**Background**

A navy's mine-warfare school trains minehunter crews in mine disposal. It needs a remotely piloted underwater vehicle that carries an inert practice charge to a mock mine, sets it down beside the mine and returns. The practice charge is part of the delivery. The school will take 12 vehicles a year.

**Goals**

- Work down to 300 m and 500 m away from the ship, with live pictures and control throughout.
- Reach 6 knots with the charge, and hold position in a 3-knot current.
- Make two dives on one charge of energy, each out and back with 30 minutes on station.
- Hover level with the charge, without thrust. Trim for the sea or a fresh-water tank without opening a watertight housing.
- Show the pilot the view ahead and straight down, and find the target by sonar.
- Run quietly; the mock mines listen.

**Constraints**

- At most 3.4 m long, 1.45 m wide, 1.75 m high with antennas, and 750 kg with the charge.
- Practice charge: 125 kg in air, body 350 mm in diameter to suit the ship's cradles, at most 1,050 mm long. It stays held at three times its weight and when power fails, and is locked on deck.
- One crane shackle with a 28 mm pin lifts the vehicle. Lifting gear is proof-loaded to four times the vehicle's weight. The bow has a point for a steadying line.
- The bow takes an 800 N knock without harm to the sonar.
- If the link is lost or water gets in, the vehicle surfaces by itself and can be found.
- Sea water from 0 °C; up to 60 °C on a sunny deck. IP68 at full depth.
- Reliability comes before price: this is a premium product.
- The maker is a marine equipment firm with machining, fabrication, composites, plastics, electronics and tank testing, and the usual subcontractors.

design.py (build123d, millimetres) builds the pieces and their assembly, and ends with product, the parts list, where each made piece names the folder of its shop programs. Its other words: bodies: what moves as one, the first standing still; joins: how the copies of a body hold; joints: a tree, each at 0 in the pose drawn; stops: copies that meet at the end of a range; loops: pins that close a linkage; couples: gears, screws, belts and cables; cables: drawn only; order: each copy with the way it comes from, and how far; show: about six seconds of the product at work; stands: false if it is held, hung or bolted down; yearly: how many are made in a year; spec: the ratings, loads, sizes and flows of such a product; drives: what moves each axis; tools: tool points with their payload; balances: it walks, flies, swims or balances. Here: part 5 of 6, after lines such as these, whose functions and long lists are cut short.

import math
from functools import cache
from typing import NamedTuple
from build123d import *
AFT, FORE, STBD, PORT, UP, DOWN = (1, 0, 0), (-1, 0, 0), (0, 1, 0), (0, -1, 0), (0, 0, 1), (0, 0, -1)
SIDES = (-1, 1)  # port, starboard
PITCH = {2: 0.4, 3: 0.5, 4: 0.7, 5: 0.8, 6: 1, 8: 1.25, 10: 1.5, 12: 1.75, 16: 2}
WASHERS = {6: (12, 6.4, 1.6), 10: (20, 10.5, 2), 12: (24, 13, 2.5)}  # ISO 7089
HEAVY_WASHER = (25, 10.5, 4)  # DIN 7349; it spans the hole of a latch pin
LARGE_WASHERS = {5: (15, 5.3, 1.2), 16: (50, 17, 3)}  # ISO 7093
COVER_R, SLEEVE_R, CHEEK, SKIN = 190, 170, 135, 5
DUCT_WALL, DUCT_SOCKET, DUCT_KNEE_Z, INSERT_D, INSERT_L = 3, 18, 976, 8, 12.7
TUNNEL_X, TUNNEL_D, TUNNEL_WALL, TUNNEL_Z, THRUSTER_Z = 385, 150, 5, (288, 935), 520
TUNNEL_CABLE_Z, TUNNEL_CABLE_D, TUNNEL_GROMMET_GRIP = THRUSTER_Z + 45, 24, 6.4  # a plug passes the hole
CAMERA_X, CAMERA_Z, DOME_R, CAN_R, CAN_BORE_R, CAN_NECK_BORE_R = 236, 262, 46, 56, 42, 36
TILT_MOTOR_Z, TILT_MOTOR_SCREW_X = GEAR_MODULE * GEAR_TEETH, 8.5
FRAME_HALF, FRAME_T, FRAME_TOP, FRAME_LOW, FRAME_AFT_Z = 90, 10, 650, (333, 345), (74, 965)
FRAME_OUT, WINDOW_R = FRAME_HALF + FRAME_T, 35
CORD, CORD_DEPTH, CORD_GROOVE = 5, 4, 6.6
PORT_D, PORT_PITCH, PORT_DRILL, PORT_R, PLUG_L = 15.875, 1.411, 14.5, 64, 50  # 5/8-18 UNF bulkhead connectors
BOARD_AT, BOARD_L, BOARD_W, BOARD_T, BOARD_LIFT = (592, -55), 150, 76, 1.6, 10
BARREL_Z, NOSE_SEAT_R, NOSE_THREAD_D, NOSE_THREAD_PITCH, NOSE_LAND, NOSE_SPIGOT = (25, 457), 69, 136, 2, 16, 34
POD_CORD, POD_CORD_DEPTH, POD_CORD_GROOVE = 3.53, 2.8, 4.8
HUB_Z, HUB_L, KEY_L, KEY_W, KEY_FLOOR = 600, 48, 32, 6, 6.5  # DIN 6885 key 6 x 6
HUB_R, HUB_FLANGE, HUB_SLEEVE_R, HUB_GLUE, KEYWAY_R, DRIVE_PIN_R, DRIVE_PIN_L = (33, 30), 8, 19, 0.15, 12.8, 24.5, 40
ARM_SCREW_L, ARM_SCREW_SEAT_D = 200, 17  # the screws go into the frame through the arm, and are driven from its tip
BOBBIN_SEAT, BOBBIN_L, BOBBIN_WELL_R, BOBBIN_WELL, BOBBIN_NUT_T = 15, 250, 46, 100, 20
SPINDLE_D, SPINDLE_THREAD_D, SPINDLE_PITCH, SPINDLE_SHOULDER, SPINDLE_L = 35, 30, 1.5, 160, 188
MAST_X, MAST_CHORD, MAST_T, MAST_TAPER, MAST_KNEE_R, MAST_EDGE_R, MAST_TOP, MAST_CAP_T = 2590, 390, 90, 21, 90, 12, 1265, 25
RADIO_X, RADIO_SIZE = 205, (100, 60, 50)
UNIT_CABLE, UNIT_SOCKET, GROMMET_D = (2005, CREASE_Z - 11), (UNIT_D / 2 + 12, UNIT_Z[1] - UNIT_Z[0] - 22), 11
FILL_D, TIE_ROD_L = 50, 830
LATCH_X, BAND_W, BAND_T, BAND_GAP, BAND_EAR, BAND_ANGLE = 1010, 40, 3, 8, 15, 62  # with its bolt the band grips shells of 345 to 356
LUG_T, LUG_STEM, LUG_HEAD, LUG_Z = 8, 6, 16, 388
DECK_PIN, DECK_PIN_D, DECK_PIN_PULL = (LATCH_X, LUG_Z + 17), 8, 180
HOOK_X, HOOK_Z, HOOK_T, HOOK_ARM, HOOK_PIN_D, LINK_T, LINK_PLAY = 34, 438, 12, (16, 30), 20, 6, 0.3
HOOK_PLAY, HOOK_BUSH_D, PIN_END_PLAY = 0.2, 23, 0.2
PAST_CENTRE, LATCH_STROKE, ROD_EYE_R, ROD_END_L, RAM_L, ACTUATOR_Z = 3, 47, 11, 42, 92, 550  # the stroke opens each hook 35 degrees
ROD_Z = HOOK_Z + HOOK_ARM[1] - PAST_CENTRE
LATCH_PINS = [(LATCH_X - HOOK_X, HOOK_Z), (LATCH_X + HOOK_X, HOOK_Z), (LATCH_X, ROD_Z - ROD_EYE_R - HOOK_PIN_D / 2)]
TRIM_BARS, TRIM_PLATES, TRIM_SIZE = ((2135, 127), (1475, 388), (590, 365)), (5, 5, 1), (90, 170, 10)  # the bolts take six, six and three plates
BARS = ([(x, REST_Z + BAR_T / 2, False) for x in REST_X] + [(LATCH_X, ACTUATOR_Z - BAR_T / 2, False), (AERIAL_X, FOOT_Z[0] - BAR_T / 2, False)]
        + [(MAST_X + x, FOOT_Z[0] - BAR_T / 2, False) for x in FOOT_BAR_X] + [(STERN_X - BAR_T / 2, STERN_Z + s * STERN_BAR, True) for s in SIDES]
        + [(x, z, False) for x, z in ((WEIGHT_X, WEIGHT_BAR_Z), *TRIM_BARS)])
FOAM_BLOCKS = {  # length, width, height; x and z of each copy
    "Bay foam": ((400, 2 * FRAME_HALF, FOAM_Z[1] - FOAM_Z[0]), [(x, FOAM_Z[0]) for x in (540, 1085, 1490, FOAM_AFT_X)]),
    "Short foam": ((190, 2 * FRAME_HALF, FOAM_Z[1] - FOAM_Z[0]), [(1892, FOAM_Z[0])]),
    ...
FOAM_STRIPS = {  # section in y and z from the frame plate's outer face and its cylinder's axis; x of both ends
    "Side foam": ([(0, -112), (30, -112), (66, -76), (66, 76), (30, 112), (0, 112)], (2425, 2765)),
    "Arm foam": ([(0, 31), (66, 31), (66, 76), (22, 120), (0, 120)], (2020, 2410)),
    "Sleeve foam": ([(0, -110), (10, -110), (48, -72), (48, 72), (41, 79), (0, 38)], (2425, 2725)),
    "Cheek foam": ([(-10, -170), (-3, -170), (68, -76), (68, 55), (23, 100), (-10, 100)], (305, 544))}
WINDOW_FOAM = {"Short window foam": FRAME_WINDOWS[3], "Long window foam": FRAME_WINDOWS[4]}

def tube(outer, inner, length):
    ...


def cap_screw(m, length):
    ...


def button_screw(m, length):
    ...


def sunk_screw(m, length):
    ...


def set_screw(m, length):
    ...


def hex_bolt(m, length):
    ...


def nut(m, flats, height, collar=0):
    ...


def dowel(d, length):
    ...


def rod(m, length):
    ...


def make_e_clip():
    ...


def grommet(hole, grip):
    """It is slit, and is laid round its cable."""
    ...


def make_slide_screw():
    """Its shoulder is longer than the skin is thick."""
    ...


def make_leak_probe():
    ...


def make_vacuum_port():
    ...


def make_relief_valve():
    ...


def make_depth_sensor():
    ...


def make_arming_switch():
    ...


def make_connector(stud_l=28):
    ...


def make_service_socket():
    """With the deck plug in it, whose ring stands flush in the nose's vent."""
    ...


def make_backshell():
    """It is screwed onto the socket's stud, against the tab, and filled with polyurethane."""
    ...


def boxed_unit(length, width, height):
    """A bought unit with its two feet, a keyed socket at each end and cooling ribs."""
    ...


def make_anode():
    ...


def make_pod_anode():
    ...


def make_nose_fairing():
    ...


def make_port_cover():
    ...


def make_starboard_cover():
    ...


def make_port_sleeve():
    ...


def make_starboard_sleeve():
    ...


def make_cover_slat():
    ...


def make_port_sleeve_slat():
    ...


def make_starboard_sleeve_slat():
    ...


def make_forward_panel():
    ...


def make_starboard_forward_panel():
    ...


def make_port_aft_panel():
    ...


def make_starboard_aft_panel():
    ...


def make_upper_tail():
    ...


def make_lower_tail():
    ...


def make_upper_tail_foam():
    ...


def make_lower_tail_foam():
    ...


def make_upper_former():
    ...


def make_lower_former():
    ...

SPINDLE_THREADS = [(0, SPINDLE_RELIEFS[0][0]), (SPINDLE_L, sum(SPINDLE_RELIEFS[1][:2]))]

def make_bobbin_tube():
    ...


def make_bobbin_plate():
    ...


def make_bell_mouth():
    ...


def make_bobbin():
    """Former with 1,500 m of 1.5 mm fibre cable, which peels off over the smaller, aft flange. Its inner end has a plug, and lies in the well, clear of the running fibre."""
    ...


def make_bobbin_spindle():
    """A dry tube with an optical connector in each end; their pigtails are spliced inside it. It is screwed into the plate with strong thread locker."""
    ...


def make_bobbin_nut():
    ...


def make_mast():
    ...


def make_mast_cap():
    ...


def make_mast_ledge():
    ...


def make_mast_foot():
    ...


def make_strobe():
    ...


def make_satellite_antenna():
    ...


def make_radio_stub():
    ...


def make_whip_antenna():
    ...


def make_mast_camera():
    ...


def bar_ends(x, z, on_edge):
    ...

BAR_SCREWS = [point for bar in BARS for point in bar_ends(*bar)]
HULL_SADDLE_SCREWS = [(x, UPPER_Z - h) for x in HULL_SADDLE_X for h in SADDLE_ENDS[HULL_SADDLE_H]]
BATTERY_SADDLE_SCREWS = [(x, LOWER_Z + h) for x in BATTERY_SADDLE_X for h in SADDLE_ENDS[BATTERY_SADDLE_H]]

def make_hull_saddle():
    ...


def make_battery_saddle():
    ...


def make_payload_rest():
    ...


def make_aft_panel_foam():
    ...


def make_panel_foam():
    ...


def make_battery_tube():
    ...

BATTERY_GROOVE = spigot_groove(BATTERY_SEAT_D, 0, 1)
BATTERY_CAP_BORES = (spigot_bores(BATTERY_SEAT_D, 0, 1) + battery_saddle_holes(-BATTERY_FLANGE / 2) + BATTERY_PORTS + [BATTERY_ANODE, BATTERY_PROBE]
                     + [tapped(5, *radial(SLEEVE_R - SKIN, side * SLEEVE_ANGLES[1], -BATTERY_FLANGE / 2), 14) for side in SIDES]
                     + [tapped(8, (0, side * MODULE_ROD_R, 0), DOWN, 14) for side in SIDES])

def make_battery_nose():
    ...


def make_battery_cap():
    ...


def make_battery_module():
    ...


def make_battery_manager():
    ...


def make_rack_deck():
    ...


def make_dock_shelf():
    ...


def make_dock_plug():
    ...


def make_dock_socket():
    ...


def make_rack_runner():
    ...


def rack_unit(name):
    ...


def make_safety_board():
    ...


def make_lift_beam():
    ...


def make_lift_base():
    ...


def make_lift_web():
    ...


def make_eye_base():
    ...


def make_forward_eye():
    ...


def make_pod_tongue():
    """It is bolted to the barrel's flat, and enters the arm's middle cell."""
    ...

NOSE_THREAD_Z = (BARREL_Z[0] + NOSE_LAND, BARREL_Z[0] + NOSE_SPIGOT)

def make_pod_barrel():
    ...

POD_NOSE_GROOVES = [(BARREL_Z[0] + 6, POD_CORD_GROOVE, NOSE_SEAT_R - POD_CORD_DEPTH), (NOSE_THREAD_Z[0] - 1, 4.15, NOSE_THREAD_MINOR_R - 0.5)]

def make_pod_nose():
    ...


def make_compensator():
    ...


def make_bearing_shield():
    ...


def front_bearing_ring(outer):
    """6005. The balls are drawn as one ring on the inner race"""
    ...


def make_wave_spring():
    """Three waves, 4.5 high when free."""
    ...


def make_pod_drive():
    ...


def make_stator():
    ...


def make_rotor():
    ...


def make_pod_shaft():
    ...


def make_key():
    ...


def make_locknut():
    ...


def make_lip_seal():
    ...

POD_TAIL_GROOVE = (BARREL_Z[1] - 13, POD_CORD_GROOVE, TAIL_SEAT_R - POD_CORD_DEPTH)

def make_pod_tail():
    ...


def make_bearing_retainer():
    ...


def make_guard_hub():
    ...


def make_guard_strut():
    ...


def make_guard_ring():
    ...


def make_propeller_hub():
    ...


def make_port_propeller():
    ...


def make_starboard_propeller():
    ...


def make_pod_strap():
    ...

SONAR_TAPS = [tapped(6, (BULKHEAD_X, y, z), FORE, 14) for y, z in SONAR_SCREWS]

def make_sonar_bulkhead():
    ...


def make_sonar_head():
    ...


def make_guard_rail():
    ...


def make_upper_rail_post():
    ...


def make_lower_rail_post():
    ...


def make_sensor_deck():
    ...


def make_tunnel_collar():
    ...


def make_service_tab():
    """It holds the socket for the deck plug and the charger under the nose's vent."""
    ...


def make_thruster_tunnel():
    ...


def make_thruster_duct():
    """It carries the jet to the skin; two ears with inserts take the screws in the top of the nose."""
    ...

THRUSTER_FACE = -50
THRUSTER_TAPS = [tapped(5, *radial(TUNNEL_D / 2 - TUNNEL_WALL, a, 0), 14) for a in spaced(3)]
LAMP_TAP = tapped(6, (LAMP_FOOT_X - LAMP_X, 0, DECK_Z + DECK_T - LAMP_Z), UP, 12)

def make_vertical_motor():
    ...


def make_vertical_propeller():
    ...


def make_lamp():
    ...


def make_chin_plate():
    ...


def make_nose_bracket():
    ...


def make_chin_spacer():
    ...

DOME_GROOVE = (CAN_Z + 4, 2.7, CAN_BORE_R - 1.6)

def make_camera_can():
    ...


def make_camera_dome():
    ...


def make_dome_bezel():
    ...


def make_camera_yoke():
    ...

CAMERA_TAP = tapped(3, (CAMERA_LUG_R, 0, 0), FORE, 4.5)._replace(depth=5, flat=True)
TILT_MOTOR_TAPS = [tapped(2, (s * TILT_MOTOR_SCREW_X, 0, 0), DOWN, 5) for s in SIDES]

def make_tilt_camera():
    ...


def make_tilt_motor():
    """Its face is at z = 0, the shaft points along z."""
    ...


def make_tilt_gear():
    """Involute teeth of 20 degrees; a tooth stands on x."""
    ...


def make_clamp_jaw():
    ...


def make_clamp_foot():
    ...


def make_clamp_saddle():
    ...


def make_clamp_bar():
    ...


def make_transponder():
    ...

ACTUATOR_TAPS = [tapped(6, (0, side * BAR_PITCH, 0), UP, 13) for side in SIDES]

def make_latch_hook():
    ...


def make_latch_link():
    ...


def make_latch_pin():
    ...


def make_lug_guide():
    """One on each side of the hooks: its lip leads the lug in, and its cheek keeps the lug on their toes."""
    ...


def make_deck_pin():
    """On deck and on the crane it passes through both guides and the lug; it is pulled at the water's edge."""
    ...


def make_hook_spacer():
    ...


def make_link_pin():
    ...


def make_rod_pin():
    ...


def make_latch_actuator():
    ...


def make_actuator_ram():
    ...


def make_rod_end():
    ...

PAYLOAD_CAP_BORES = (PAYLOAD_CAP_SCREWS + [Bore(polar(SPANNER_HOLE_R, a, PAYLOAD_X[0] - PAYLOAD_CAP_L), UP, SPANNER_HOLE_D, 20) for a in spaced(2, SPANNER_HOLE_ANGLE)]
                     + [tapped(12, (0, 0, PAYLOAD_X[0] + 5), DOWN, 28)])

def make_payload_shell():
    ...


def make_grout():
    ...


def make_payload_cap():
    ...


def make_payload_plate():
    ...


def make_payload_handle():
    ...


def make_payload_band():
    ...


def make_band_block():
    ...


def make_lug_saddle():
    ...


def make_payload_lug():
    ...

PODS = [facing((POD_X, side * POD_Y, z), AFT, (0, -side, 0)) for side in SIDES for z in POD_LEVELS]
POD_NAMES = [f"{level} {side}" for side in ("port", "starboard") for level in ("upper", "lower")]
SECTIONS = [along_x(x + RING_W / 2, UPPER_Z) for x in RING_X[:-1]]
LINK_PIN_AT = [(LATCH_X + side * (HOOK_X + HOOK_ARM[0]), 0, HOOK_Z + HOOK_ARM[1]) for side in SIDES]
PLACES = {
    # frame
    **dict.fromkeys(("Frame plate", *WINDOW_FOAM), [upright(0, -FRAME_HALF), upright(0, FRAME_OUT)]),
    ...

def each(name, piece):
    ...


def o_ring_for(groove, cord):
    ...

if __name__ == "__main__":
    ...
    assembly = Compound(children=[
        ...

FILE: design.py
        *each("Cap screw", cap_screw(8, 30)),  # Cap screw
        *each("Hull connector", make_connector()),  # Hull connector
        *each("Power connector", make_connector()),  # Power connector
        *each("Optical connector", make_connector()),  # Optical connector
        *each("Arming switch", make_arming_switch()),  # Arming switch
        *each("Cap anode", make_anode()),  # Cap anode
        *each("Cap anode screw", cap_screw(8, 18)),  # Cap anode screw
        *each("Vacuum port", make_vacuum_port()),  # Vacuum port
        *each("Relief valve", make_relief_valve()),  # Relief valve
        *each("Depth sensor", make_depth_sensor()),  # Depth sensor
        *each("Hull saddle", make_hull_saddle()),  # Hull saddle
        *each("Hull saddle screw", cap_screw(8, 55)),  # Hull saddle screw
        *each("Rack deck", make_rack_deck()),  # Rack deck
        *each("Rack runner", make_rack_runner()),  # Rack runner
        *each("Leak probe", make_leak_probe()),  # Leak probe
        *each("Probe screw", cap_screw(3, 16)),  # Probe screw
        *each("Rack foot screw", cap_screw(6, 16)),  # Rack foot screw
        *each("Dock shelf", make_dock_shelf()),  # Dock shelf
        *each("Dock plug", make_dock_plug()),  # Dock plug
        *each("Dock socket", make_dock_socket()),  # Dock socket
        *each("Runner screw", sunk_screw(5, 20)),  # Runner screw
        *each("Main fuse", rack_unit("Main fuse")),  # Main fuse
        *each("Contactor", rack_unit("Contactor")),  # Contactor
        *each("Power block", rack_unit("Power block")),  # Power block
        *each("Insulation monitor", rack_unit("Insulation monitor")),  # Insulation monitor
        *each("Converter", rack_unit("Converter")),  # Converter
        *each("Thruster drive", rack_unit("Thruster drive")),  # Thruster drive
        *each("Fibre switch", rack_unit("Fibre switch")),  # Fibre switch
        *each("Computer", rack_unit("Computer")),  # Computer
        *each("Reserve battery", rack_unit("Reserve battery")),  # Reserve battery
        *each("Latch driver", rack_unit("Latch driver")),  # Latch driver
        *each("Compass", rack_unit("Compass")),  # Compass
        *each("Tilt driver", rack_unit("Tilt driver")),  # Tilt driver
        *each("Charge diode", rack_unit("Charge diode")),  # Charge diode
        *each("Unit screw", cap_screw(4, 8)),  # Unit screw
        *each("Board spacer", tube(6, 3.2, BOARD_LIFT)),  # Board spacer
        *each("Safety board", make_safety_board()),  # Safety board
        *each("Board screw", cap_screw(3, 16)),  # Board screw
        *each("Lift beam", make_lift_beam()),  # Lift beam
        *each("Beam screw", sunk_screw(12, 30)),  # Beam screw
        *each("Lift base", make_lift_base()),  # Lift base
        *each("Lift web", make_lift_web()),  # Lift web
        *each("Lift washer", tube(*WASHERS[12])),  # Lift washer
        *each("Lift bolt", hex_bolt(12, 25)),  # Lift bolt
        *each("Eye base", make_eye_base()),  # Eye base
        *each("Forward eye", make_forward_eye()),  # Forward eye
        *each("Eye bolt", hex_bolt(12, 30)),  # Eye bolt
        *each("Battery tube", make_battery_tube()),  # Battery tube
        *each("Battery nose", make_battery_nose()),  # Battery nose
        *each("Battery cap", make_battery_cap()),  # Battery cap
        *each("Battery O-ring", o_ring_for(BATTERY_GROOVE, CORD)),  # Battery O-ring
        *each("Battery joint screw", sunk_screw(6, 16)),  # Battery joint screw
        *each("Battery module", make_battery_module()),  # Battery module
        *each("Battery manager", make_battery_manager()),  # Battery manager
        *each("Module rod", rod(8, 470)),  # Module rod
        *each("Module nut", nut(8, 13, 6.8, 2.4)),  # Module nut
        *each("Battery connector", make_connector()),  # Battery connector
        *each("Test valve", sunk_screw(8, 16)),  # Test valve
        *each("Battery saddle", make_battery_saddle()),  # Battery saddle
        *each("Battery saddle screw", cap_screw(8, 50)),  # Battery saddle screw
        *each("Nose fairing", make_nose_fairing()),  # Nose fairing
        *each("Port cover", make_port_cover()),  # Port cover
        *each("Starboard cover", make_starboard_cover()),  # Starboard cover
        *each("Port sleeve", make_port_sleeve()),  # Port sleeve
        *each("Starboard sleeve", make_starboard_sleeve()),  # Starboard sleeve
        *each("Cover screw", sunk_screw(5, 16)),  # Cover screw
        *each("Cover slat", make_cover_slat()),  # Cover slat
        *each("Port sleeve slat", make_port_sleeve_slat()),  # Port sleeve slat
        *each("Starboard sleeve slat", make_starboard_sleeve_slat()),  # Starboard sleeve slat
        *each("Slat screw", sunk_screw(5, 16)),  # Slat screw
        *each("Slide screw", make_slide_screw()),  # Slide screw
        *each("Nose top screw", sunk_screw(6, 16)),  # Nose top screw
        *each("Forward panel", make_forward_panel()),  # Forward panel
        *each("Starboard forward panel", make_starboard_forward_panel()),  # Starboard forward panel
        *each("Port aft panel", make_port_aft_panel()),  # Port aft panel
        *each("Starboard aft panel", make_starboard_aft_panel()),  # Starboard aft panel
        *each("Panel foam", make_panel_foam()),  # Panel foam
        *each("Aft panel foam", make_aft_panel_foam()),  # Aft panel foam
        *each("Knee screw", sunk_screw(5, 16)),  # Knee screw
        *each("Panel washer", tube(*WASHERS[10])),  # Panel washer
        *each("Panel screw", button_screw(10, 20)),  # Panel screw
        *each("Grommet", grommet(GROMMET_D, SKIN + 0.4)),  # Grommet
        *each("Upper former", make_upper_former()),  # Upper former
        *each("Lower former", make_lower_former()),  # Lower former
        *each("Former screw", cap_screw(5, 55)),  # Former screw
        *each("Upper tail", make_upper_tail()),  # Upper tail
        *each("Lower tail", make_lower_tail()),  # Lower tail
        *each("Upper tail foam", make_upper_tail_foam()),  # Upper tail foam
        *each("Lower tail foam", make_lower_tail_foam()),  # Lower tail foam
        *each("Tail screw", button_screw(5, 12)),  # Tail screw
        *each("Bobbin tube", make_bobbin_tube()),  # Bobbin tube
        *each("Bobbin plate", make_bobbin_plate()),  # Bobbin plate
        *each("Stern screw", cap_screw(6, 30)),  # Stern screw
        *each("Bobbin spindle", make_bobbin_spindle()),  # Bobbin spindle
        *each("Fibre bobbin", make_bobbin()),  # Fibre bobbin
        *each("Bobbin nut", make_bobbin_nut()),  # Bobbin nut
        *each("Bell mouth", make_bell_mouth()),  # Bell mouth
        *each("Mouth screw", cap_screw(4, 25)),  # Mouth screw
        *each("Mast foot", make_mast_foot()),  # Mast foot
        *each("Foot screw", cap_screw(6, 35)),  # Foot screw
        *each("Radio unit", boxed_unit(*RADIO_SIZE)),  # Radio unit
        *each("Radio screw", cap_screw(4, 12)),  # Radio screw
        *each("Mast", make_mast()),  # Mast
        *each("Mast ledge", make_mast_ledge()),  # Mast ledge
        *each("Mast cap", make_mast_cap()),  # Mast cap
        *each("Mast washer", tube(*WASHERS[6])),  # Mast washer
        *each("Mast screw", button_screw(6, 20)),  # Mast screw
        *each("Mast camera", make_mast_camera()),  # Mast camera
        *each("Strobe", make_strobe()),  # Strobe
        *each("Satellite antenna", make_satellite_antenna()),  # Satellite antenna
        *each("Radio stub", make_radio_stub()),  # Radio stub
        *each("Whip antenna", make_whip_antenna()),  # Whip antenna
        *each("Pod barrel", make_pod_barrel()),  # Pod barrel
        *each("Pod nose", make_pod_nose()),  # Pod nose
        *each("Bearing shield", make_bearing_shield()),  # Bearing shield
        *each("Pod drive", make_pod_drive()),  # Pod drive
        *each("Stator", make_stator()),  # Stator
        *each("Pod shaft", make_pod_shaft()),  # Pod shaft
        *each("Pod tail", make_pod_tail()),  # Pod tail
        *each("Guard hub", make_guard_hub()),  # Guard hub
        *each("Compensator", make_compensator()),  # Compensator
        *each("Pod nose O-ring", o_ring_for(POD_NOSE_GROOVES[0], POD_CORD)),  # Pod nose O-ring
        *each("Pod tail O-ring", o_ring_for(POD_TAIL_GROOVE, POD_CORD)),  # Pod tail O-ring
        *each("Pod connector", make_connector(stud_l=12)),  # Pod connector
        *each("Drive screw", cap_screw(4, 30)),  # Drive screw
        *each("Wave spring", make_wave_spring()),  # Wave spring
        *each("Front bearing inner", front_bearing_ring(outer=False)),  # Front bearing inner
        *each("Front bearing outer", front_bearing_ring(outer=True)),  # Front bearing outer
        *each("Thrust bearing inner", tube(33.6, 25, 15)),  # Thrust bearing inner
        *each("Thrust bearing outer", tube(52, 34.2, 15)),  # Thrust bearing outer
        *each("Rotor", make_rotor()),  # Rotor
        *each("Locknut", make_locknut()),  # Locknut
        *each("Bearing retainer", make_bearing_retainer()),  # Bearing retainer
        *each("Retainer screw", cap_screw(4, 12)),  # Retainer screw
        *each("Lip seal", make_lip_seal()),  # Lip seal
        *each("Guard strut", make_guard_strut()),  # Guard strut
        *each("Guard ring", make_guard_ring()),  # Guard ring
        *each("Guard screw", sunk_screw(5, 30)),  # Guard screw
        *each("Propeller key", make_key()),  # Propeller key
        *each("Propeller hub", make_propeller_hub()),  # Propeller hub
        *each("Port propeller", make_port_propeller()),  # Port propeller
        *each("Starboard propeller", make_starboard_propeller()),  # Starboard propeller
        *each("Drive pin", dowel(5, DRIVE_PIN_L)),  # Drive pin
        *each("Propeller washer", tube(*LARGE_WASHERS[16])),  # Propeller washer
        *each("Propeller nut", nut(16, 24, 14.8, 4.8)),  # Propeller nut
        *each("Pod tail screw", sunk_screw(4, 16)),  # Pod tail screw
        *each("Fill valve", sunk_screw(8, 16)),  # Fill valve
        *each("Pod anode", make_pod_anode()),  # Pod anode
        *each("Pod tongue", make_pod_tongue()),  # Pod tongue
        *each("Tongue bolt", cap_screw(6, 50)),  # Tongue bolt
        *each("Tongue screw", sunk_screw(6, 16)),  # Tongue screw
        *each("Pod strap", make_pod_strap()),  # Pod strap
        *each("Strap screw", button_screw(6, 16)),  # Strap screw
        *each("Sonar bulkhead", make_sonar_bulkhead()),  # Sonar bulkhead
        *each("Sonar head", make_sonar_head()),  # Sonar head
        *each("Bulkhead screw", cap_screw(6, 25)),  # Bulkhead screw
        *each("Post screw", cap_screw(10, 30)),  # Post screw
        *each("Upper rail post", make_upper_rail_post()),  # Upper rail post
        *each("Lower rail post", make_lower_rail_post()),  # Lower rail post
        *each("Guard rail", make_guard_rail()),  # Guard rail
        *each("Rail screw", sunk_screw(6, 25)),  # Rail screw
        *each("Sensor deck", make_sensor_deck()),  # Sensor deck
        *each("Tunnel collar", make_tunnel_collar()),  # Tunnel collar
        *each("Thruster tunnel", make_thruster_tunnel()),  # Thruster tunnel
        *each("Tunnel screw", cap_screw(6, 30)),  # Tunnel screw
        *each("Tunnel grommet", grommet(TUNNEL_CABLE_D, TUNNEL_GROMMET_GRIP)),  # Tunnel grommet

        *each("Thruster duct", make_thruster_duct()),  # Thruster duct
        *each("Duct screw", button_screw(5, 8)),  # Duct screw
        *each("Duct insert", tube(INSERT_D, 6, INSERT_L)),  # Duct insert
        *each("Service tab", make_service_tab()),  # Service tab
        *each("Service socket", make_service_socket()),  # Service socket
        *each("Socket backshell", make_backshell()),  # Socket backshell
        *each("Vertical motor", make_vertical_motor()),  # Vertical motor
        *each("Vertical propeller", make_vertical_propeller()),  # Vertical propeller
        *each("Thruster screw", sunk_screw(5, 16)),  # Thruster screw
        *each("Lamp", make_lamp()),  # Lamp
        *each("Lamp screw", cap_screw(6, 20)),  # Lamp screw
        *each("Chin plate", make_chin_plate()),  # Chin plate
        *each("Nose bracket", make_nose_bracket()),  # Nose bracket
        *each("Bracket screw", sunk_screw(5, 16)),  # Bracket screw
        *each("Chin spacer", make_chin_spacer()),  # Chin spacer
        *each("Chin screw", cap_screw(6, 90)),  # Chin screw
        *each("Camera can", make_camera_can()),  # Camera can
        *each("Camera dome", make_camera_dome()),  # Camera dome
        *each("Camera yoke", make_camera_yoke()),  # Camera yoke
        *each("Tilt camera", make_tilt_camera()),  # Tilt camera
        *each("Dome O-ring", o_ring_for(DOME_GROOVE, 2)),  # Dome O-ring
        *each("Dome bezel", make_dome_bezel()),  # Dome bezel
        *each("Bezel screw", cap_screw(4, 80)),  # Bezel screw
        *each("Dome screw", cap_screw(4, 20)),  # Dome screw
        *each("Camera connector", make_connector()),  # Camera connector
        *each("Yoke screw", cap_screw(3, 12)),  # Yoke screw
        *each("Tilt motor", make_tilt_motor()),  # Tilt motor
        *each("Tilt motor shaft", dowel(6, 33)),  # Tilt motor shaft
        *each("Tilt motor screw", cap_screw(2, 10)),  # Tilt motor screw
        *each("Tilt axle", dowel(6, 60)),  # Tilt axle
        *each("Tilt gear", make_tilt_gear()),  # Tilt gear
        *each("Gear set screw", set_screw(3, 5)),  # Gear set screw
        *each("Camera set screw", set_screw(3, 4)),  # Camera set screw
        *each("Clamp saddle", make_clamp_saddle()),  # Clamp saddle
        *each("Clamp foot", make_clamp_foot()),  # Clamp foot
        *each("Clamp foot screw", cap_screw(8, 40)),  # Clamp foot screw
        *each("Clamp jaw", make_clamp_jaw()),  # Clamp jaw
        *each("Clamp bar", make_clamp_bar()),  # Clamp bar
        *each("Clamp bar screw", cap_screw(5, 80)),  # Clamp bar screw
        *each("Clamp bar nut", nut(5, 8, 4.7, 1.5)),  # Clamp bar nut
        *each("Jaw screw", cap_screw(6, 45)),  # Jaw screw
        *each("Transponder", make_transponder()),  # Transponder
        *each("Payload rest", make_payload_rest()),  # Payload rest
        *each("Latch pin", make_latch_pin()),  # Latch pin
        *each("Latch washer", tube(*HEAVY_WASHER)),  # Latch washer
        *each("Latch screw", button_screw(10, 25)),  # Latch screw
        *each("Lug guide", make_lug_guide()),  # Lug guide
        *each("Deck pin", make_deck_pin()),  # Deck pin
        *each("Hook spacer", make_hook_spacer()),  # Hook spacer
        *each("Latch hook", make_latch_hook()),  # Latch hook
        *each("Hook bush", tube(HOOK_BUSH_D, HOOK_PIN_D, HOOK_T)),  # Hook bush
        *each("Latch link", make_latch_link()),  # Latch link
        *each("Link pin", make_link_pin()),  # Link pin
        *each("Rod pin", make_rod_pin()),  # Rod pin
        *each("E-clip", make_e_clip()),  # E-clip
        *each("Latch actuator", make_latch_actuator()),  # Latch actuator
        *each("Actuator ram", make_actuator_ram()),  # Actuator ram
        *each("Actuator screw", cap_screw(6, 30)),  # Actuator screw
        *each("Rod end", make_rod_end()),  # Rod end
        *each("Payload shell", make_payload_shell()),  # Payload shell
        *each("Grout", make_grout()),  # Grout
        *each("Payload cap", make_payload_cap()),  # Payload cap
        *each("Payload plate", make_payload_plate()),  # Payload plate
        *each("Payload handle", make_payload_handle()),  # Payload handle
        *each("Front handle screw", sunk_screw(8, 80)),  # Front handle screw
        *each("Aft handle screw", sunk_screw(8, 20)),  # Aft handle screw
        *each("Tie rod", rod(12, TIE_ROD_L)),  # Tie rod
        *each("Tie rod nut", nut(12, 18, 10.8, 3.6)),  # Tie rod nut
        *each("Payload band", make_payload_band()),  # Payload band
        *each("Payload lug", make_payload_lug()),  # Payload lug
        *each("Lug saddle", make_lug_saddle()),  # Lug saddle
        *each("Band block", make_band_block()),  # Band block
        *each("Band screw", hex_bolt(6, 110)),  # Band screw
        *each("Band nut", nut(6, 10, 5.2, 1.8)),  # Band nut
    ])


# ---------------------------------------------------------------- product

ALU, MARINE_ALU, STEEL = "aluminium 6061-T6", "aluminium 5052-H32", "stainless steel 316"
YELLOW, YELLOW_PLASTIC, BLACK, BLACK_PLASTIC, GREY = "#e6c619 paint", "#e6c619 plastic", "#161616 paint", "#161616 plastic", "#3a3d42 paint"


def made(material, finish, *names, **more):
    return {name: {"folder": name.lower().replace(" ", "_"), "material": material, "finish": finish, **more} for name in names}


def bought(what, grams, finish=BLACK_PLASTIC, material=ALU, threads=()):
    return {"bought": what, "grams": grams, "finish": finish, "material": material, **({"threads": list(threads)} if threads else {})}


def thread(male, d, z0, z1, pitch=None):
    return {"male": male, "d": d, "pitch": pitch or PITCH[d], "from": [0, 0, z0], "to": [0, 0, z1]}


def taps(bores):
    return [{"male": False, "d": b.tap, "pitch": PITCH[b.tap], "from": list(b.at), "to": list(Vector(b.at) + Vector(b.along) * b.tap_depth)} for b in bores]


def in_port(what, grams, finish=BLACK_PLASTIC, stud=28):
    return bought(what + ", 5/8-18 UNF with its face O-ring", grams, finish, STEEL, [thread(True, PORT_D, 0, -stud, PORT_PITCH)])


def on_mast(what, grams, finish=BLACK_PLASTIC):
    return bought(what, grams, finish, "acetal (POM)", [thread(True, 12, 0, -MAST_CAP_T)])


def o_ring_named(bore, cord):
    """A stock ring; it is drawn as it sits, stretched on its groove's root."""
    return {"bought": f"ORING {bore:g}x{cord}", "material": "rubber NBR"}


# All screws, nuts and pins are A4 stainless. Screws without a nylon-insert nut go in with medium thread locker.
# Tapped holes and the anodes' seats are left bare, so that the screws bond frame, housings and pods to the anodes.
STANDARD = {
    "ISO4762 M2x10": ["Tilt motor screw"], "ISO4762 M3x12": ["Yoke screw"], "ISO4762 M3x16": ["Board screw", "Probe screw"], "ISO4762 M4x8": ["Unit screw"], "ISO4762 M4x12": ["Retainer screw", "Radio screw"],
    "ISO4762 M4x20": ["Dome screw"], "ISO4762 M4x25": ["Mouth screw"], "ISO4762 M4x30": ["Drive screw"], "ISO4762 M4x80": ["Bezel screw"], "ISO10642 M5x20": ["Runner screw"], "ISO10642 M5x30": ["Guard screw"], "ISO4762 M5x55": ["Former screw"], "ISO4762 M5x80": ["Clamp bar screw", "Float screw"],
    "ISO4762 M6x16": ["Rack foot screw"], "ISO4762 M6x20": ["Nose frame screw", "Lamp screw"], "ISO4762 M6x25": ["Bulkhead screw"],
    "ISO4762 M6x30": ["Stern screw", "Actuator screw", "Tunnel screw"], "ISO4762 M6x35": ["Foot screw"], "ISO4762 M6x45": ["Jaw screw"], "ISO4762 M6x50": ["Tongue bolt"], "ISO4017 M6x110": ["Band screw"], "ISO4762 M6x90": ["Chin screw"],
    "ISO4762 M8x18": ["Anode screw", "Cap anode screw"], "ISO4762 M8x25": ["Frame screw"], "ISO4762 M8x30": ["Cap screw"], "ISO4762 M8x40": ["Clamp foot screw"], "ISO4762 M8x50": ["Battery saddle screw"],
    "ISO4762 M8x55": ["Hull saddle screw"], "ISO4762 M10x30": ["Post screw"], f"ISO4762 M10x{ARM_SCREW_L}": ["Arm screw"],
    "ISO7380 M5x8": ["Duct screw"], "ISO7380 M5x12": ["Tail screw"], "ISO7380 M6x16": ["Strap screw"], "ISO7380 M6x20": ["Mast screw"], "ISO7380 M10x20": ["Panel screw"], "ISO7380 M10x25": ["Latch screw"],
    "ISO10642 M4x16": ["Pod tail screw"], "ISO10642 M5x16": ["Cover screw", "Slat screw", "Knee screw", "Thruster screw", "Bracket screw"],
    "ISO10642 M6x16": ["Hull joint screw", "Battery joint screw", "Tongue screw", "Nose top screw"], "ISO10642 M6x25": ["Rail screw"], "ISO4017 M12x100": ["Trim bolt"], "ISO4017 M12x70": ["Short trim bolt"],
    "ISO10642 M8x20": ["Aft handle screw"], "ISO10642 M8x80": ["Front handle screw"], "ISO10642 M12x30": ["Beam screw"], "ISO4017 M12x25": ["Lift bolt"], "ISO4017 M12x30": ["Eye bolt"],
    "ISO4026 M3x4": ["Camera set screw"], "ISO4026 M3x5": ["Gear set screw"], "ROD M8x470": ["Module rod"], f"ROD M12x{TIE_ROD_L}": ["Tie rod"],
    "ISO7040 M5": ["Clamp bar nut"], "ISO7040 M6": ["Band nut"], "ISO7040 M8": ["Module nut"], "ISO7040 M12": ["Tie rod nut", "Trim nut"], "ISO7040 M16": ["Propeller nut"],
    "ISO4035 M12": ["Stud nut"], "ISO7089 M6": ["Mast washer"], "ISO7089 M10": ["Panel washer"], "ISO7089 M12": ["Lift washer"], "DIN6799 6": ["E-clip"],
    "ISO2338 5x20": ["Frame dowel"], f"ISO2338 5x{DRIVE_PIN_L}": ["Drive pin"], "ISO2338 6x60": ["Tilt axle"], "ISO2338 8x16": ["Tip dowel"], "ISO2338 8x20": ["Root dowel"]}
MOTOR = "frameless brushless motor 135 x 50, 130 V 1.8 kW, 12 N m at 1400 rpm, with Hall sensors and thermistor"
FRONT_BEARING = "open deep-groove ball bearing 25 x 47 x 12, size 6005, C3"
VERTICAL_THRUSTER = "tunnel thruster 130 V 650 W, oil-filled, with its propeller"
GEAR_MOTOR = "22 mm planetary gear motor 24 V 6 W, 2 N m, with encoder and brake"
ACTUATOR = "underwater linear actuator 24 V 60 W, 1000 N, 50 mm, self-locking screw, with end switches"
DOCK = "modular blind-mate rack connector 600 V with floating insert: 2 x 200 A, 8 x 40 A, 48 signal contacts, one single-mode fibre"

PIECES = {
    **made(ALU, GREY, "Frame plate"),
    **made(ALU, "aluminium", "Cross bar", "Trim bar", "Hull saddle", "Battery saddle", "End ring", "Hull ring", "Hull section", "Hull cap", "Battery tube", "Lift beam",
           "Upper former", "Lower former", "Mast foot", "Sonar bulkhead", "Sensor deck", "Tunnel collar", "Thruster tunnel", "Service tab", "Pod tongue"),
    **made(ALU, "aluminium", "Bearing shield", "Bearing retainer", "Chin spacer", "Camera can", "Dome bezel", "Clamp foot", "Clamp saddle"),
    **made(ALU, YELLOW, "Pod tail", "Guard hub", "Guard strut", "Guard ring", "Chin plate", "Nose bracket", "Mast cap", "Bell mouth", "Bobbin tube"),
    **made(ALU, YELLOW, "Bobbin plate", threads=[thread(False, SPINDLE_THREAD_D, 0, BOBBIN_SEAT, SPINDLE_PITCH)]),
    **made(ALU, "aluminium", "Bobbin spindle", threads=[thread(True, SPINDLE_THREAD_D, *ends, SPINDLE_PITCH) for ends in SPINDLE_THREADS]),
    **made("acetal (POM)", BLACK_PLASTIC, "Bobbin nut", threads=[thread(False, SPINDLE_THREAD_D, 0, BOBBIN_NUT_T, SPINDLE_PITCH)]),
    **made(ALU, YELLOW, "Pod barrel", threads=[thread(False, NOSE_THREAD_D, *NOSE_THREAD_Z, NOSE_THREAD_PITCH)]),
    **made(ALU, BLACK, "Pod nose", threads=[thread(True, NOSE_THREAD_D, NOSE_THREAD_Z[0] + 3, NOSE_THREAD_Z[1], NOSE_THREAD_PITCH)]),
    **made(ALU, "#5b5e68 paint", "Battery nose"),
    **made(ALU, "aluminium", "Battery cap", threads=taps(BATTERY_CAP_BORES[-2:])),
    **made(ALU, "#8d9088 paint", "Payload cap", threads=taps(PAYLOAD_CAP_BORES[-1:])),
    **made(ALU, "#8d9088 paint", "Payload plate"),
    **made("aluminium 6063-T6", YELLOW, "Pod arm"),
    **made(MARINE_ALU, "aluminium", "Rack deck", "Dock shelf"),
    **made("aluminium 1050-H14", YELLOW, "Upper tail", "Lower tail"),
    **made("titanium grade 2", GREY, "Lift base", "Lift web", "Eye base", "Forward eye"),
    **made(STEEL, BLACK, "Pod strap"),
    **made(STEEL, "stainless steel", "Pod shaft", "Guard rail", "Upper rail post", "Lower rail post", "Latch pin", "Lug guide", "Latch hook", "Latch link", "Payload band", "Band block", "Lug saddle", "Payload lug"),
    **made("stainless spring steel 301", "stainless steel", "Clamp bar"),
    **made("phosphor bronze", "bronze", "Link pin", "Rod pin"),
    **made(STEEL, "#a8926a paint", "Payload handle"),
    **made("brass C360", "brass", "Tilt gear"),
    **made("ASA", YELLOW_PLASTIC, "Port cover", "Starboard cover", "Port sleeve", "Starboard sleeve", "Forward panel", "Starboard forward panel", "Port aft panel", "Starboard aft panel", "Mast",
           "Cover slat", "Port sleeve slat", "Starboard sleeve slat", "Mast ledge"),
    **made("PA12", "white plastic", "Port propeller", "Starboard propeller"),
    **made(ALU, "white paint", "Propeller hub"),
    **made("PA12", BLACK_PLASTIC, "Camera yoke"),
    **made("PA12", YELLOW_PLASTIC, "Thruster duct"),
    **made("HDPE", YELLOW_PLASTIC, "Nose fairing"),
    **made("HDPE", "#7f8468 plastic", "Payload shell"),
    **made("acetal (POM)", BLACK_PLASTIC, "Clamp jaw", "Hook spacer", "Rack runner"),
    **made("rubber CR", "black rubber", "Payload rest"),
    **made("foam", "#d9d2b0 plastic", *FOAM_BLOCKS, *FOAM_STRIPS, *WINDOW_FOAM, "Nose foam", "Temple foam", "Crown foam", "Chin foam", "Liner foam", "Hull foam", "Panel foam", "Aft panel foam", "Upper tail foam", "Lower tail foam"),
    **made("FR4", "green plastic", "Safety board"),
    **{name: {"bought": size, "material": STEEL} for size, names in STANDARD.items() for name in names},
    "Hull O-ring": o_ring_named(325, CORD),
    **dict.fromkeys(("Cap O-ring", "Battery O-ring"), o_ring_named(290, CORD)),
    **dict.fromkeys(("Pod nose O-ring", "Pod tail O-ring"), o_ring_named(129.77, POD_CORD)),  # AS568-251
    "Dome O-ring": o_ring_named(80, 2),
    "Front bearing inner": bought(FRONT_BEARING, 40, "steel", "bearing steel 100Cr6"),
    "Front bearing outer": bought(FRONT_BEARING, 40, "steel", "bearing steel 100Cr6"),
    **dict.fromkeys(("Thrust bearing inner", "Thrust bearing outer"), {"bought": "BEARING 6205"}),
    "Panel standoff": bought("hexagon standoff M10 x 30, male and female", 52, "stainless steel", STEEL, [thread(True, 10, 0, -FRAME_T), thread(False, 10, 30, 12)]),
    "Knee standoff": bought("hexagon standoff M5 x 30, male and female", 19, "stainless steel", STEEL, [thread(True, 5, 0, -FRAME_T), thread(False, 5, 30, 16)]),
    **{name: bought(f"hexagon standoff M5 x {length}, male and female", grams, "stainless steel", STEEL, [thread(True, 5, 0, -FRAME_T), thread(False, 5, length, length - 14)])
       for name, length, grams in (("Cover standoff", COVER_R - SKIN - FRAME_OUT, 36), ("Sleeve standoff", SLEEVE_R - SKIN - FRAME_OUT, 28))},
    "Float sleeve": bought("spacer 8 x 5.3 x 65", 15, "stainless steel", STEEL),
    "Float washer": bought("large washer ISO 7093 5.3 x 15 x 1.2", 1.5, "stainless steel", STEEL),
    "Propeller washer": bought("large washer ISO 7093 17 x 50 x 3", 41, "stainless steel", STEEL),
    "Slide screw": bought("low-head shoulder screw M5 x 10, shoulder 7 x 5.2", 5, YELLOW, STEEL, [thread(True, 5, 0, -10)]),
    "Latch washer": bought("heavy washer DIN 7349 10.5 x 25 x 4", 13, "stainless steel", STEEL),
    "Duct insert": bought("heat-set insert M6 x 12.7, knurl 8.4", 2.5, "stainless steel", STEEL, [thread(False, 6, INSERT_L, 0)]),  # the knurl melts in and is not drawn
    **dict.fromkeys(("Fill valve", "Test valve"), bought("flush check valve M8 x 16 with its O-ring and sealing cap, opened by a probe", 8, "stainless steel", STEEL, [thread(True, 8, -5, -16)])),
    "Hook bush": bought("polymer plain bush 20 x 23 x 12 for use under water", 2, material="acetal (POM)"),
    "Deck pin": bought("ball-lock pin 8 x 150 with button knob", 95, "stainless steel", STEEL),
    "Trim weight": bought("lead trim weight 170 x 90 x 10", 1720, GREY, "lead"),
    "Board spacer": bought("spacer 6 x 3.2 x 10", 0.3, "white plastic", "PA6"),
    "Grommet": bought("slit cable grommet 8 x 11 for a 5 mm wall", 1.5, "black rubber", "rubber CR"),
    "Tunnel grommet": bought("slit cable grommet 8 x 24 for a 6 mm wall", 7, "black rubber", "rubber CR"),
    "Leak probe": bought("sponge-tipped leak probe", 3, material="PA6"),
    **dict.fromkeys(("Anode", "Cap anode"), bought("zinc disc anode 50 mm", 175, "zinc", "zinc")),
    "Pod anode": bought("zinc pencil anode 18 x 14, M6", 24, "zinc", "zinc", [thread(True, 6, 0, -8)]),
    "Drop weight": bought("lead drop weight 8 kg with burn-wire release 24 V", 8200, GREY, "lead", [thread(True, 12, 0, 30)]),
    "Aerial": bought("VHF relocation aerial, M12 foot", 60, material="acetal (POM)", threads=[thread(True, 12, 0, -30)]),
    **dict.fromkeys(("Hull connector", "Battery connector"), in_port("wet-mate bulkhead connector with keyed plug, 600 V, inserts of 2 x 40 A with 4 signal pins, or 16 x 10 A", 140)),
    "Power connector": in_port("single-pole wet-mate bulkhead connector with keyed plug, 600 V 200 A, for 25 mm2", 170),
    "Optical connector": in_port("wet-mate single-mode fibre-optic bulkhead connector with keyed plug, 60 bar", 140),
    "Arming switch": in_port("hydrostatic pressure switch 24 V 3 A, open in air, shut below 2 m of water, 60 bar", 120, "stainless steel"),
    "Service socket": in_port("wet-mate bulkhead connector, 8 pins of 10 A, with keyed push-pull deck plug and its release ring", 150),
    "Socket backshell": bought("right-angle backshell 5/8-18 UNF with its face O-ring, potted on its lead, 60 bar", 40, material="acetal (POM)", threads=[thread(False, PORT_D, 0, 19, PORT_PITCH)]),
    "Camera connector": in_port("wet-mate bulkhead connector with keyed plug, 12 pins", 140),
    "Pod connector": in_port("wet-mate bulkhead connector with keyed plug, 600 V, 2 x 40 A with 4 signal pins", 120, stud=12),
    "Vacuum port": in_port("vacuum test port", 95, "stainless steel"),
    "Relief valve": in_port("pressure relief valve 0.5 bar", 110, "stainless steel"),
    "Depth sensor": in_port("depth sensor 0 to 40 bar, 24 V", 130, "stainless steel"),
    "Main fuse": bought("fuse holder with fuses 125 A, 20 A and 10 A and a minus link bar, 250 V DC", 320, material="PBT-GF30"),
    "Contactor": bought("DC contactor 450 V 150 A, coil 24 V, with precharge", 450, material="PBT-GF30"),
    "Power block": bought("fused distribution block 250 V 150 A, 4 x 32 A, 3 x 10 A, with current shunt", 520, material="PBT-GF30"),
    "Insulation monitor": bought("insulation monitor 130 V DC", 140, "grey plastic", "PC"),
    "Converter": bought("DC-DC converter 130 V to 24 V 400 W", 1100, "aluminium"),
    "Thruster drive": bought("brushless drive 170 V 12 A, CAN", 420, "aluminium"),
    "Fibre switch": bought("Ethernet switch with single-mode fibre port, 24 V 6 W", 380, "aluminium"),
    "Computer": bought("fanless vehicle computer 24 V 40 W with isolated CAN, Ethernet, serial and servo ports and an air pressure sensor", 2100, "aluminium"),
    "Reserve battery": bought("NiMH standby pack 24 V 2 Ah with its charger, three fused outputs and a remote on-off input", 720),
    "Latch driver": bought("H-bridge 24 V 5 A with isolated CAN and end switch inputs", 150, "aluminium"),
    "Tilt driver": bought("DC servo driver 24 V 2 A with encoder input, brake output and isolated CAN", 80, "aluminium"),
    "Charge diode": bought("blocking diode module 600 V 20 A, a diode in each pole", 90, material="PBT-GF30"),
    "Dock plug": bought(DOCK, 520, material="PBT-GF30"),
    "Dock socket": bought(DOCK, 480, material="PBT-GF30"),
    "Radio unit": bought("GNSS receiver, Wi-Fi and UHF modems and VHF beacon, potted for 300 m, 24 V 8 W, with coaxial, strobe and camera sockets", 520, material="acetal (POM)"),
    "Compass": bought("attitude and heading sensor 24 V 1 W", 90, "#d06010 paint"),
    "Battery module": bought("lithium-ion module 9S 32.4 V 37 Ah with cell fuses, thermistors and bus plugs", 8500, "#2f4f8f plastic"),
    "Battery manager": bought("battery management unit 36S 125 A, 200 A peak, with protection switch", 600, "green plastic"),
    "Fibre bobbin": bought("bobbin with 1500 m of 1.5 mm optical fibre cable and its plug", 4200, "#c8c2a8 plastic", "PC"),
    "Mast camera": bought("underwater colour camera 24 V 4 W", 420),
    "Strobe": on_mast("xenon strobe 24 V 3 W", 140, "#d8dde2 plastic"),
    "Satellite antenna": on_mast("GNSS antenna, 300 m", 260, "white plastic"),
    "Radio stub": on_mast("Wi-Fi stub antenna, 300 m", 90),
    "Whip antenna": on_mast("UHF whip antenna, 300 m", 110),
    "Compensator": bought("rolling-diaphragm oil compensator 1 l, spring-loaded, with its face O-ring", 650, material="acetal (POM)", threads=[thread(True, 12, 0, -10)]),
    "Pod drive": bought("pressure-tolerant brushless drive 170 V 30 A, CAN", 950, "aluminium"),
    "Stator": bought(MOTOR, 3900, "copper", "mild steel S235"),
    "Rotor": bought(MOTOR, 1700, "steel", "mild steel S235"),
    "Wave spring": bought("wave spring 46 x 39, 4.5 free, 120 N", 2, "steel", "stainless spring steel 301"),
    "Locknut": bought("locknut KM5, M25 x 1.5, with nylon insert", 25, "steel", "steel C45", [thread(False, 25, 0, 7, 1.5)]),
    "Lip seal": bought("rotary shaft seal 22 x 47 x 7", 12, "black rubber", "rubber FKM"),
    "Propeller key": bought("parallel key DIN 6885 A 6 x 6 x 32", 9, "stainless steel", STEEL),
    "Sonar head": bought("dual-frequency imaging sonar 24 V 35 W", 3600, threads=taps(SONAR_TAPS)),
    "Vertical motor": bought(VERTICAL_THRUSTER, 2100, threads=taps(THRUSTER_TAPS)),
    "Vertical propeller": bought(VERTICAL_THRUSTER, 160, material="PA6-GF30"),
    "Lamp": bought("underwater LED lamp 24 V 30 W", 320, "#dfe6ee paint", threads=taps([LAMP_TAP])),
    "Camera dome": bought("optical dome port 92 mm with flange", 105, "clear", "acrylic"),
    "Tilt camera": bought("colour block camera 24 V 3 W with pivot lug", 45, threads=taps([CAMERA_TAP])),
    "Tilt motor": bought(GEAR_MOTOR, 105, "steel", "mild steel S235", taps(TILT_MOTOR_TAPS)),
    "Tilt motor shaft": bought(GEAR_MOTOR, 7, "steel", "steel C45"),
    "Transponder": bought("acoustic transponder 24 V 5 W", 1100),
    "Latch actuator": bought(ACTUATOR, 620, threads=taps(ACTUATOR_TAPS)),
    "Actuator ram": bought(ACTUATOR, 70, "stainless steel", STEEL, [thread(False, 8, 0, 22)]),
    "Rod end": bought("rod end SA8, M8 male", 35, "stainless steel", STEEL, [thread(True, 8, ROD_END_L, 20)]),
    "Grout": bought("cement grout, poured", 109000, "grey plastic", "cement"),
}


def copies(name, k=0, of=1):
    """The k-th of so many equal shares of a piece's copies."""
    count = len(PLACES[name]) // of
    return [f"{name}-{k * count + n + 1}" for n in range(count)]


def every(*names):
    return [copy for name in names for copy in copies(name)]


def bars(*numbers):
    return [f"Cross bar-{n}" for n in numbers]


def joined(how, name, other):
    """Each copy with the copy of the other piece that carries it."""
    own, hosts = copies(name), copies(other)
    return [[copy, hosts[k * len(hosts) // len(own)], how] for k, copy in enumerate(own)]


PROPELLERS, OUTER_FOAM = every("Port propeller", "Starboard propeller"), ("Side foam", "Arm foam", "Sleeve foam", "Chin foam", "Liner foam")
SPINNING = ("Pod shaft", "Rotor", "Front bearing inner", "Thrust bearing inner", "Locknut", "Propeller key", "Propeller hub", "Drive pin", "Propeller washer", "Propeller nut")
BODIES = {
    "frame": [],
    **{f"{pod} propeller": [PROPELLERS[k], *[copy for name in SPINNING for copy in copies(name, k, 4)]] for k, pod in enumerate(POD_NAMES)},
    "vertical propeller": every("Vertical propeller"),
    "camera": every("Tilt camera", "Tilt axle", "Camera set screw") + ["Tilt gear-1", "Gear set screw-1"],
    "tilt pinion": ["Tilt motor shaft-1", "Tilt gear-2", "Gear set screw-2"],
    "latch rod": every("Actuator ram", "Rod end", "Rod pin") + ["E-clip-3"],
    **{f"{end} hook": [f"Latch hook-{n}", f"Hook bush-{n}", f"Link pin-{n}", f"E-clip-{n}"] for n, end in ((1, "forward"), (2, "aft"))},
    **{f"{end} link": [f"Latch link-{n}"] for n, end in ((1, "forward"), (2, "aft"))},
    "deck pin": every("Deck pin"),
    "payload": every("Payload shell", "Grout", "Payload cap", "Payload plate", "Payload handle", "Front handle screw", "Aft handle screw", "Tie rod", "Tie rod nut",
                     "Payload band", "Band block", "Lug saddle", "Payload lug", "Band screw", "Band nut")}

# The welds are TIG fillets; foam and rubber are bonded with polyurethane, stator and rotor with retaining compound, the propellers with epoxy, the mast's ledge with solvent cement.
# The front bearing's outer ring slides in its seat against the wave spring, and leaves the pod with the rotor.
JOINS = [
    *joined("weld", "Lift web", "Lift base"), *joined("weld", "Forward eye", "Eye base"),
    *joined("weld", "Guard strut", "Guard hub"), *joined("weld", "Guard strut", "Guard ring"), *joined("weld", "Service tab", "Thruster tunnel"),
    *joined("weld", "Payload lug", "Lug saddle"), *joined("weld", "Lug saddle", "Payload band"), *joined("weld", "Band block", "Payload band"),
    *joined("press", "Root dowel", "Frame plate"), *joined("press", "Tip dowel", "Pod arm"), *joined("press", "Drive pin", "Propeller hub"), *joined("weld", "Bobbin plate", "Bobbin tube"),
    *joined("press", "Front bearing inner", "Pod shaft"), *joined("press", "Thrust bearing inner", "Pod shaft"), *joined("press", "Lip seal", "Pod tail"),
    *joined("press", "Frame dowel", "Frame plate"), *joined("press", "Hook bush", "Latch hook"), *joined("press", "Duct insert", "Thruster duct"),
    *joined("glue", "Stator", "Pod barrel"), *joined("glue", "Rotor", "Pod shaft"), *joined("glue", "Mast camera", "Mast"), *joined("glue", "Mast ledge", "Mast"),
    *[[propeller, hub, "glue"] for propeller, hub in zip(PROPELLERS, copies("Propeller hub"))],
    *[[foam, "Frame plate-1", "glue"] for foam in every("Bay foam", "Short foam", "Strip foam", "Short strip foam", "Stern foam", "Sonar foam", "Tunnel foam", "Crown foam")], ["Upper foam-1", "Bay foam-4", "glue"], ["Lower foam-1", "Bay foam-4", "glue"],
    *joined("glue", "Core foam", "Nose foam"), *joined("glue", "Temple foam", "Nose foam"), *joined("glue", "Cheek foam", "Temple foam"), *[[foam, f"Bay foam-{n}", "glue"] for n, name in enumerate(WINDOW_FOAM, 2) for foam in copies(name)],
    *[join for name in OUTER_FOAM for join in joined("glue", name, "Frame plate")], *joined("glue", "Hull foam", "Hull section"),
    ["Aft panel foam-1", "Port aft panel-1", "glue"], ["Aft panel foam-2", "Starboard aft panel-1", "glue"],
    ["Panel foam-1", "Forward panel-1", "glue"], ["Panel foam-2", "Starboard forward panel-1", "glue"],
    *joined("glue", "Upper tail foam", "Upper tail"), *joined("glue", "Lower tail foam", "Lower tail"),
    ["Payload rest-1", "Cross bar-1", "glue"], ["Payload rest-2", "Cross bar-2", "glue"],
    *joined("clamp", "Clamp jaw", "Transponder"), *joined("clamp", "Payload band", "Payload shell")]


def hinge(name, on, at, axis, **more):
    return {"name": name, "type": "hinge", "on": on, "moves": name, "at": list(at), "axis": list(axis), **more}


JOINTS = [
    *[hinge(f"{name} propeller", "frame", (pod * Pos(0, 0, HUB_Z)).position, AFT) for name, pod in zip(POD_NAMES, PODS)],
    hinge("vertical propeller", "frame", (TUNNEL_X, 0, THRUSTER_Z + THRUSTER_FACE), UP),
    hinge("camera", "frame", (CAMERA_X, 0, CAMERA_Z), STBD, range=[-90, 30]),
    hinge("tilt pinion", "frame", (CAMERA_X, 0, CAMERA_Z + TILT_MOTOR_Z), STBD),
    {"name": "latch", "type": "slide", "on": "frame", "moves": "latch rod", "at": [LATCH_X, 0, ROD_Z], "axis": list(UP), "range": [0, LATCH_STROKE]},
    *[hinge(f"{end} hook", "frame", (x, 0, z), STBD) for end, (x, z) in zip(("forward", "aft"), LATCH_PINS)],
    *[hinge(f"{end} link", f"{end} hook", at, STBD) for end, at in zip(("forward", "aft"), LINK_PIN_AT)],
    {"name": "deck pin", "type": "slide", "on": "frame", "moves": "deck pin", "at": [DECK_PIN[0], 0, DECK_PIN[1]], "axis": list(STBD), "range": [0, DECK_PIN_PULL], "loose": True},
    {"name": "release", "type": "slide", "on": "frame", "moves": "payload", "at": [LATCH_X, 0, LUG_Z], "axis": list(DOWN), "range": [0, 300],
     "after": {"latch": LATCH_STROKE}, "comes_out": True, "holds_by": "load"}]  # the hooks hold it until they open; then its weight takes it out

DRIVES = [
    *[{"joint": f"{pod} propeller", "by": [f"Stator-{k + 1}", f"Rotor-{k + 1}"], "rated": 12, "peak": 24, "speed": 8400} for k, pod in enumerate(POD_NAMES)],
    {"joint": "vertical propeller", "by": ["Vertical motor-1", "Vertical propeller-1"], "rated": 2.5, "peak": 5, "speed": 15000},
    {"joint": "camera", "by": ["Tilt motor-1", "Tilt motor shaft-1"], "rated": 2, "peak": 3, "speed": 30, "brake": True},
    {"joint": "latch", "by": ["Latch actuator-1", "Actuator ram-1"], "rated": 1000, "peak": 1500, "speed": 30, "brake": True}]  # its screw locks itself


# ---------------------------------------------------------------- order of assembly


def put(way, travel, *names, **more):
    return {"put": list(names), "from": list(way), "travel": travel, **more}


def put_along(moves, *names):
    return {"put": list(names), "path": [list(move) for move in moves]}


def first(name):
    return {"put": [name]}


def group(name, *steps):
    return {"group": name, "steps": list(steps)}


def fit(names, travel=40, sign=1):
    """Each of these copies goes in along its own axis."""
    ways = {}
    for copy in names:
        piece, number = copy.rsplit("-", 1)
        way = PLACES[piece][int(number) - 1].z_axis.direction * sign
        ways.setdefault(tuple(round(v, 5) + 0 for v in way), []).append(copy)
    return [put(way, travel, *same) for way, same in ways.items()]


def stretched_on(*rings):
    # O-rings stay whole and are stretched over their spigots
    return {"put": list(rings), "in_place": "opened"}


def frame_screws(points):
    everywhere = BAR_SCREWS + HULL_SADDLE_SCREWS + BATTERY_SADDLE_SCREWS
    return [[copies("Frame screw", k, 2)[everywhere.index(point)] for point in points] for k in (0, 1)]


def bar_screws(*numbers):
    return frame_screws([point for n in numbers for point in bar_ends(*BARS[n - 1])])


def side_group(k):
    out = (PORT, STBD)[k]
    posts = [copy for name in ("Panel standoff", "Knee standoff", "Cover standoff", "Sleeve standoff", "Anode") for copy in copies(name, k, 2)]
    return group(("port side", "starboard side")[k], first(f"Frame plate-{k + 1}"), *fit(copies("Root dowel", k, 2) + copies("Frame dowel", k, 2)), put(out, 40, *posts), *fit(copies("Anode screw", k, 2)))


def skin_steps(k):
    """Each cover and sleeve comes from the bow with its slot round the arm, and then in; the slats follow from the stern."""
    side, name = SIDES[k], ("Port", "Starboard")[k]
    return [put_along([(0, side * 120, 0), (-780, 0, 0)], f"{name} cover-1", f"{name} sleeve-1"), put_along([(0, side * 30, 0), (800, 0, 0)], f"Cover slat-{k + 1}", f"{name} sleeve slat-1")]


def pod_groups(k):
    def own(*names):
        return [copy for name in names for copy in copies(name, k, 4)]

    name = POD_NAMES[k]
    thrust = list(zip(own("Thrust bearing inner"), own("Thrust bearing outer")))
    return [
        group(f"{name} guard", first(*own("Guard hub")), put(AFT, 130, *own("Guard strut")), put(AFT, 70, *own("Guard ring"))),
        group(f"{name} propeller", first(*own("Propeller hub")), put(FORE, 45, *own("Drive pin")), put(AFT, 50, PROPELLERS[k])),
        group(f"{name} drive", first(*own("Bearing shield")), put(FORE, 40, *own("Pod drive")), *fit(own("Drive screw"), 110)),
        group(f"{name} tail", first(*own("Pod tail")), stretched_on(*own("Pod tail O-ring"))),
        group(f"{name} rotor", first(*own("Pod shaft")), *[put(AFT, 230, *rings) for rings in thrust], put(AFT, 200, *own("Locknut")), put(AFT, 250, f"@{name} tail"),
              put(FORE, 130, *own("Bearing retainer")), *fit(own("Retainer screw")), put(FORE, 100, *own("Rotor")), put(FORE, 30, *own("Front bearing inner", "Front bearing outer")),
              put(AFT, 180, *own("Lip seal"))),
        group(f"{name} nose", first(*own("Pod nose")), stretched_on(*own("Pod nose O-ring")), put(AFT, 140, *own("Compensator"))),
        group(f"{name} pod", first(*own("Pod barrel")), *fit(own("Pod connector", "Pod tongue")), *fit(own("Tongue bolt"), 60), put(AFT, 240, f"@{name} drive"), put(AFT, 120, *own("Stator")), put(AFT, 140, *own("Wave spring")),
              put(AFT, 140, f"@{name} rotor"), *fit(own("Pod tail screw", "Pod anode")), put(FORE, 120, f"@{name} nose"),
              *fit(own("Fill valve")),  # 3 l of oil is pumped in through these, until the compensator is half full; it is not drawn
              put(AFT, 220, f"@{name} guard"), *fit(own("Guard screw"), 200), *fit(own("Propeller key"), 10),
              put(AFT, 90, f"@{name} propeller"), put(AFT, 40, *own("Propeller washer")), put(AFT, 40, *own("Propeller nut"))),
        put((PORT, STBD)[k // 2], 60, f"@{name} pod"), *fit(own("Tongue screw")), put(FORE, 340, *own("Pod strap")), *fit(own("Strap screw"))]


def hull_steps():
    steps = [first("End ring-1"), stretched_on("Hull O-ring-1")]
    for k in range(len(SECTIONS)):
        last = k == len(SECTIONS) - 1
        seals = copies("Hull O-ring")[2 * k + 1:2 * k + 3]
        steps += [put(AFT, 60, f"Hull section-{k + 1}"), group(f"ring {k + 2}", first("End ring-2" if last else f"Hull ring-{k + 1}"), stretched_on(*seals)), put(AFT, 60, f"@ring {k + 2}")]
    return steps + fit(every("Hull joint screw")) + [put(way, 200, *every("Hull foam")[k::2]) for k, way in enumerate((PORT, STBD))]


def trim_steps(k, moves):
    weights = copies("Trim weight")[sum(TRIM_PLATES[:k]):sum(TRIM_PLATES[:k + 1])]
    return [*[put_along(moves, weight) for weight in weights], *fit([f"Trim nut-{k + 1}"], 50)]


def cap_fittings(k):
    """Anode and leak probe of the k-th cap."""
    return fit([f"Cap anode-{k}", f"Leak probe-{k}"]) + fit([f"Cap anode screw-{k}", f"Probe screw-{k}"])


HULL_PLUGS, UNIT_SCREWS, NOSE_FRAME_PORT = every("Hull connector"), every("Unit screw"), copies("Nose frame screw", 0, 2)
# Each of these goes onto its dowels in the port plate, and is screwed to it at once.
ON_PORT_PLATE = {"rest 1": bar_screws(1)[0], "rest 2": bar_screws(2)[0], "actuator": bar_screws(3)[0], "mast foot": bar_screws(5, 6)[0], "weight": bar_screws(9)[0],
                 **{f"trim {k + 1}": bar_screws(k + 10)[0] for k in range(len(TRIM_BARS))}, "sonar": NOSE_FRAME_PORT[:2], "deck": NOSE_FRAME_PORT[2:4]}
ORDER = [
    side_group(0), first("@port side"),
    *[group(f"rest {n}", first(f"Cross bar-{n}"), put(DOWN, 20, f"Payload rest-{n}")) for n in (1, 2)],
    group("actuator", first("Cross bar-3"), put(UP, 60, "Latch actuator-1", "Actuator ram-1"), *fit(every("Actuator screw")), put(DOWN, 30, "Rod end-1")),
    group("mast foot", first("Mast foot-1"), put(DOWN, 20, *bars(5, 6)), *fit(every("Foot screw")), put(UP, 20, "Radio unit-1"), *fit(every("Radio screw"))),
    group("weight", first("Cross bar-9"), put(DOWN, 40, "Drop weight-1"), *fit(["Stud nut-1"])),
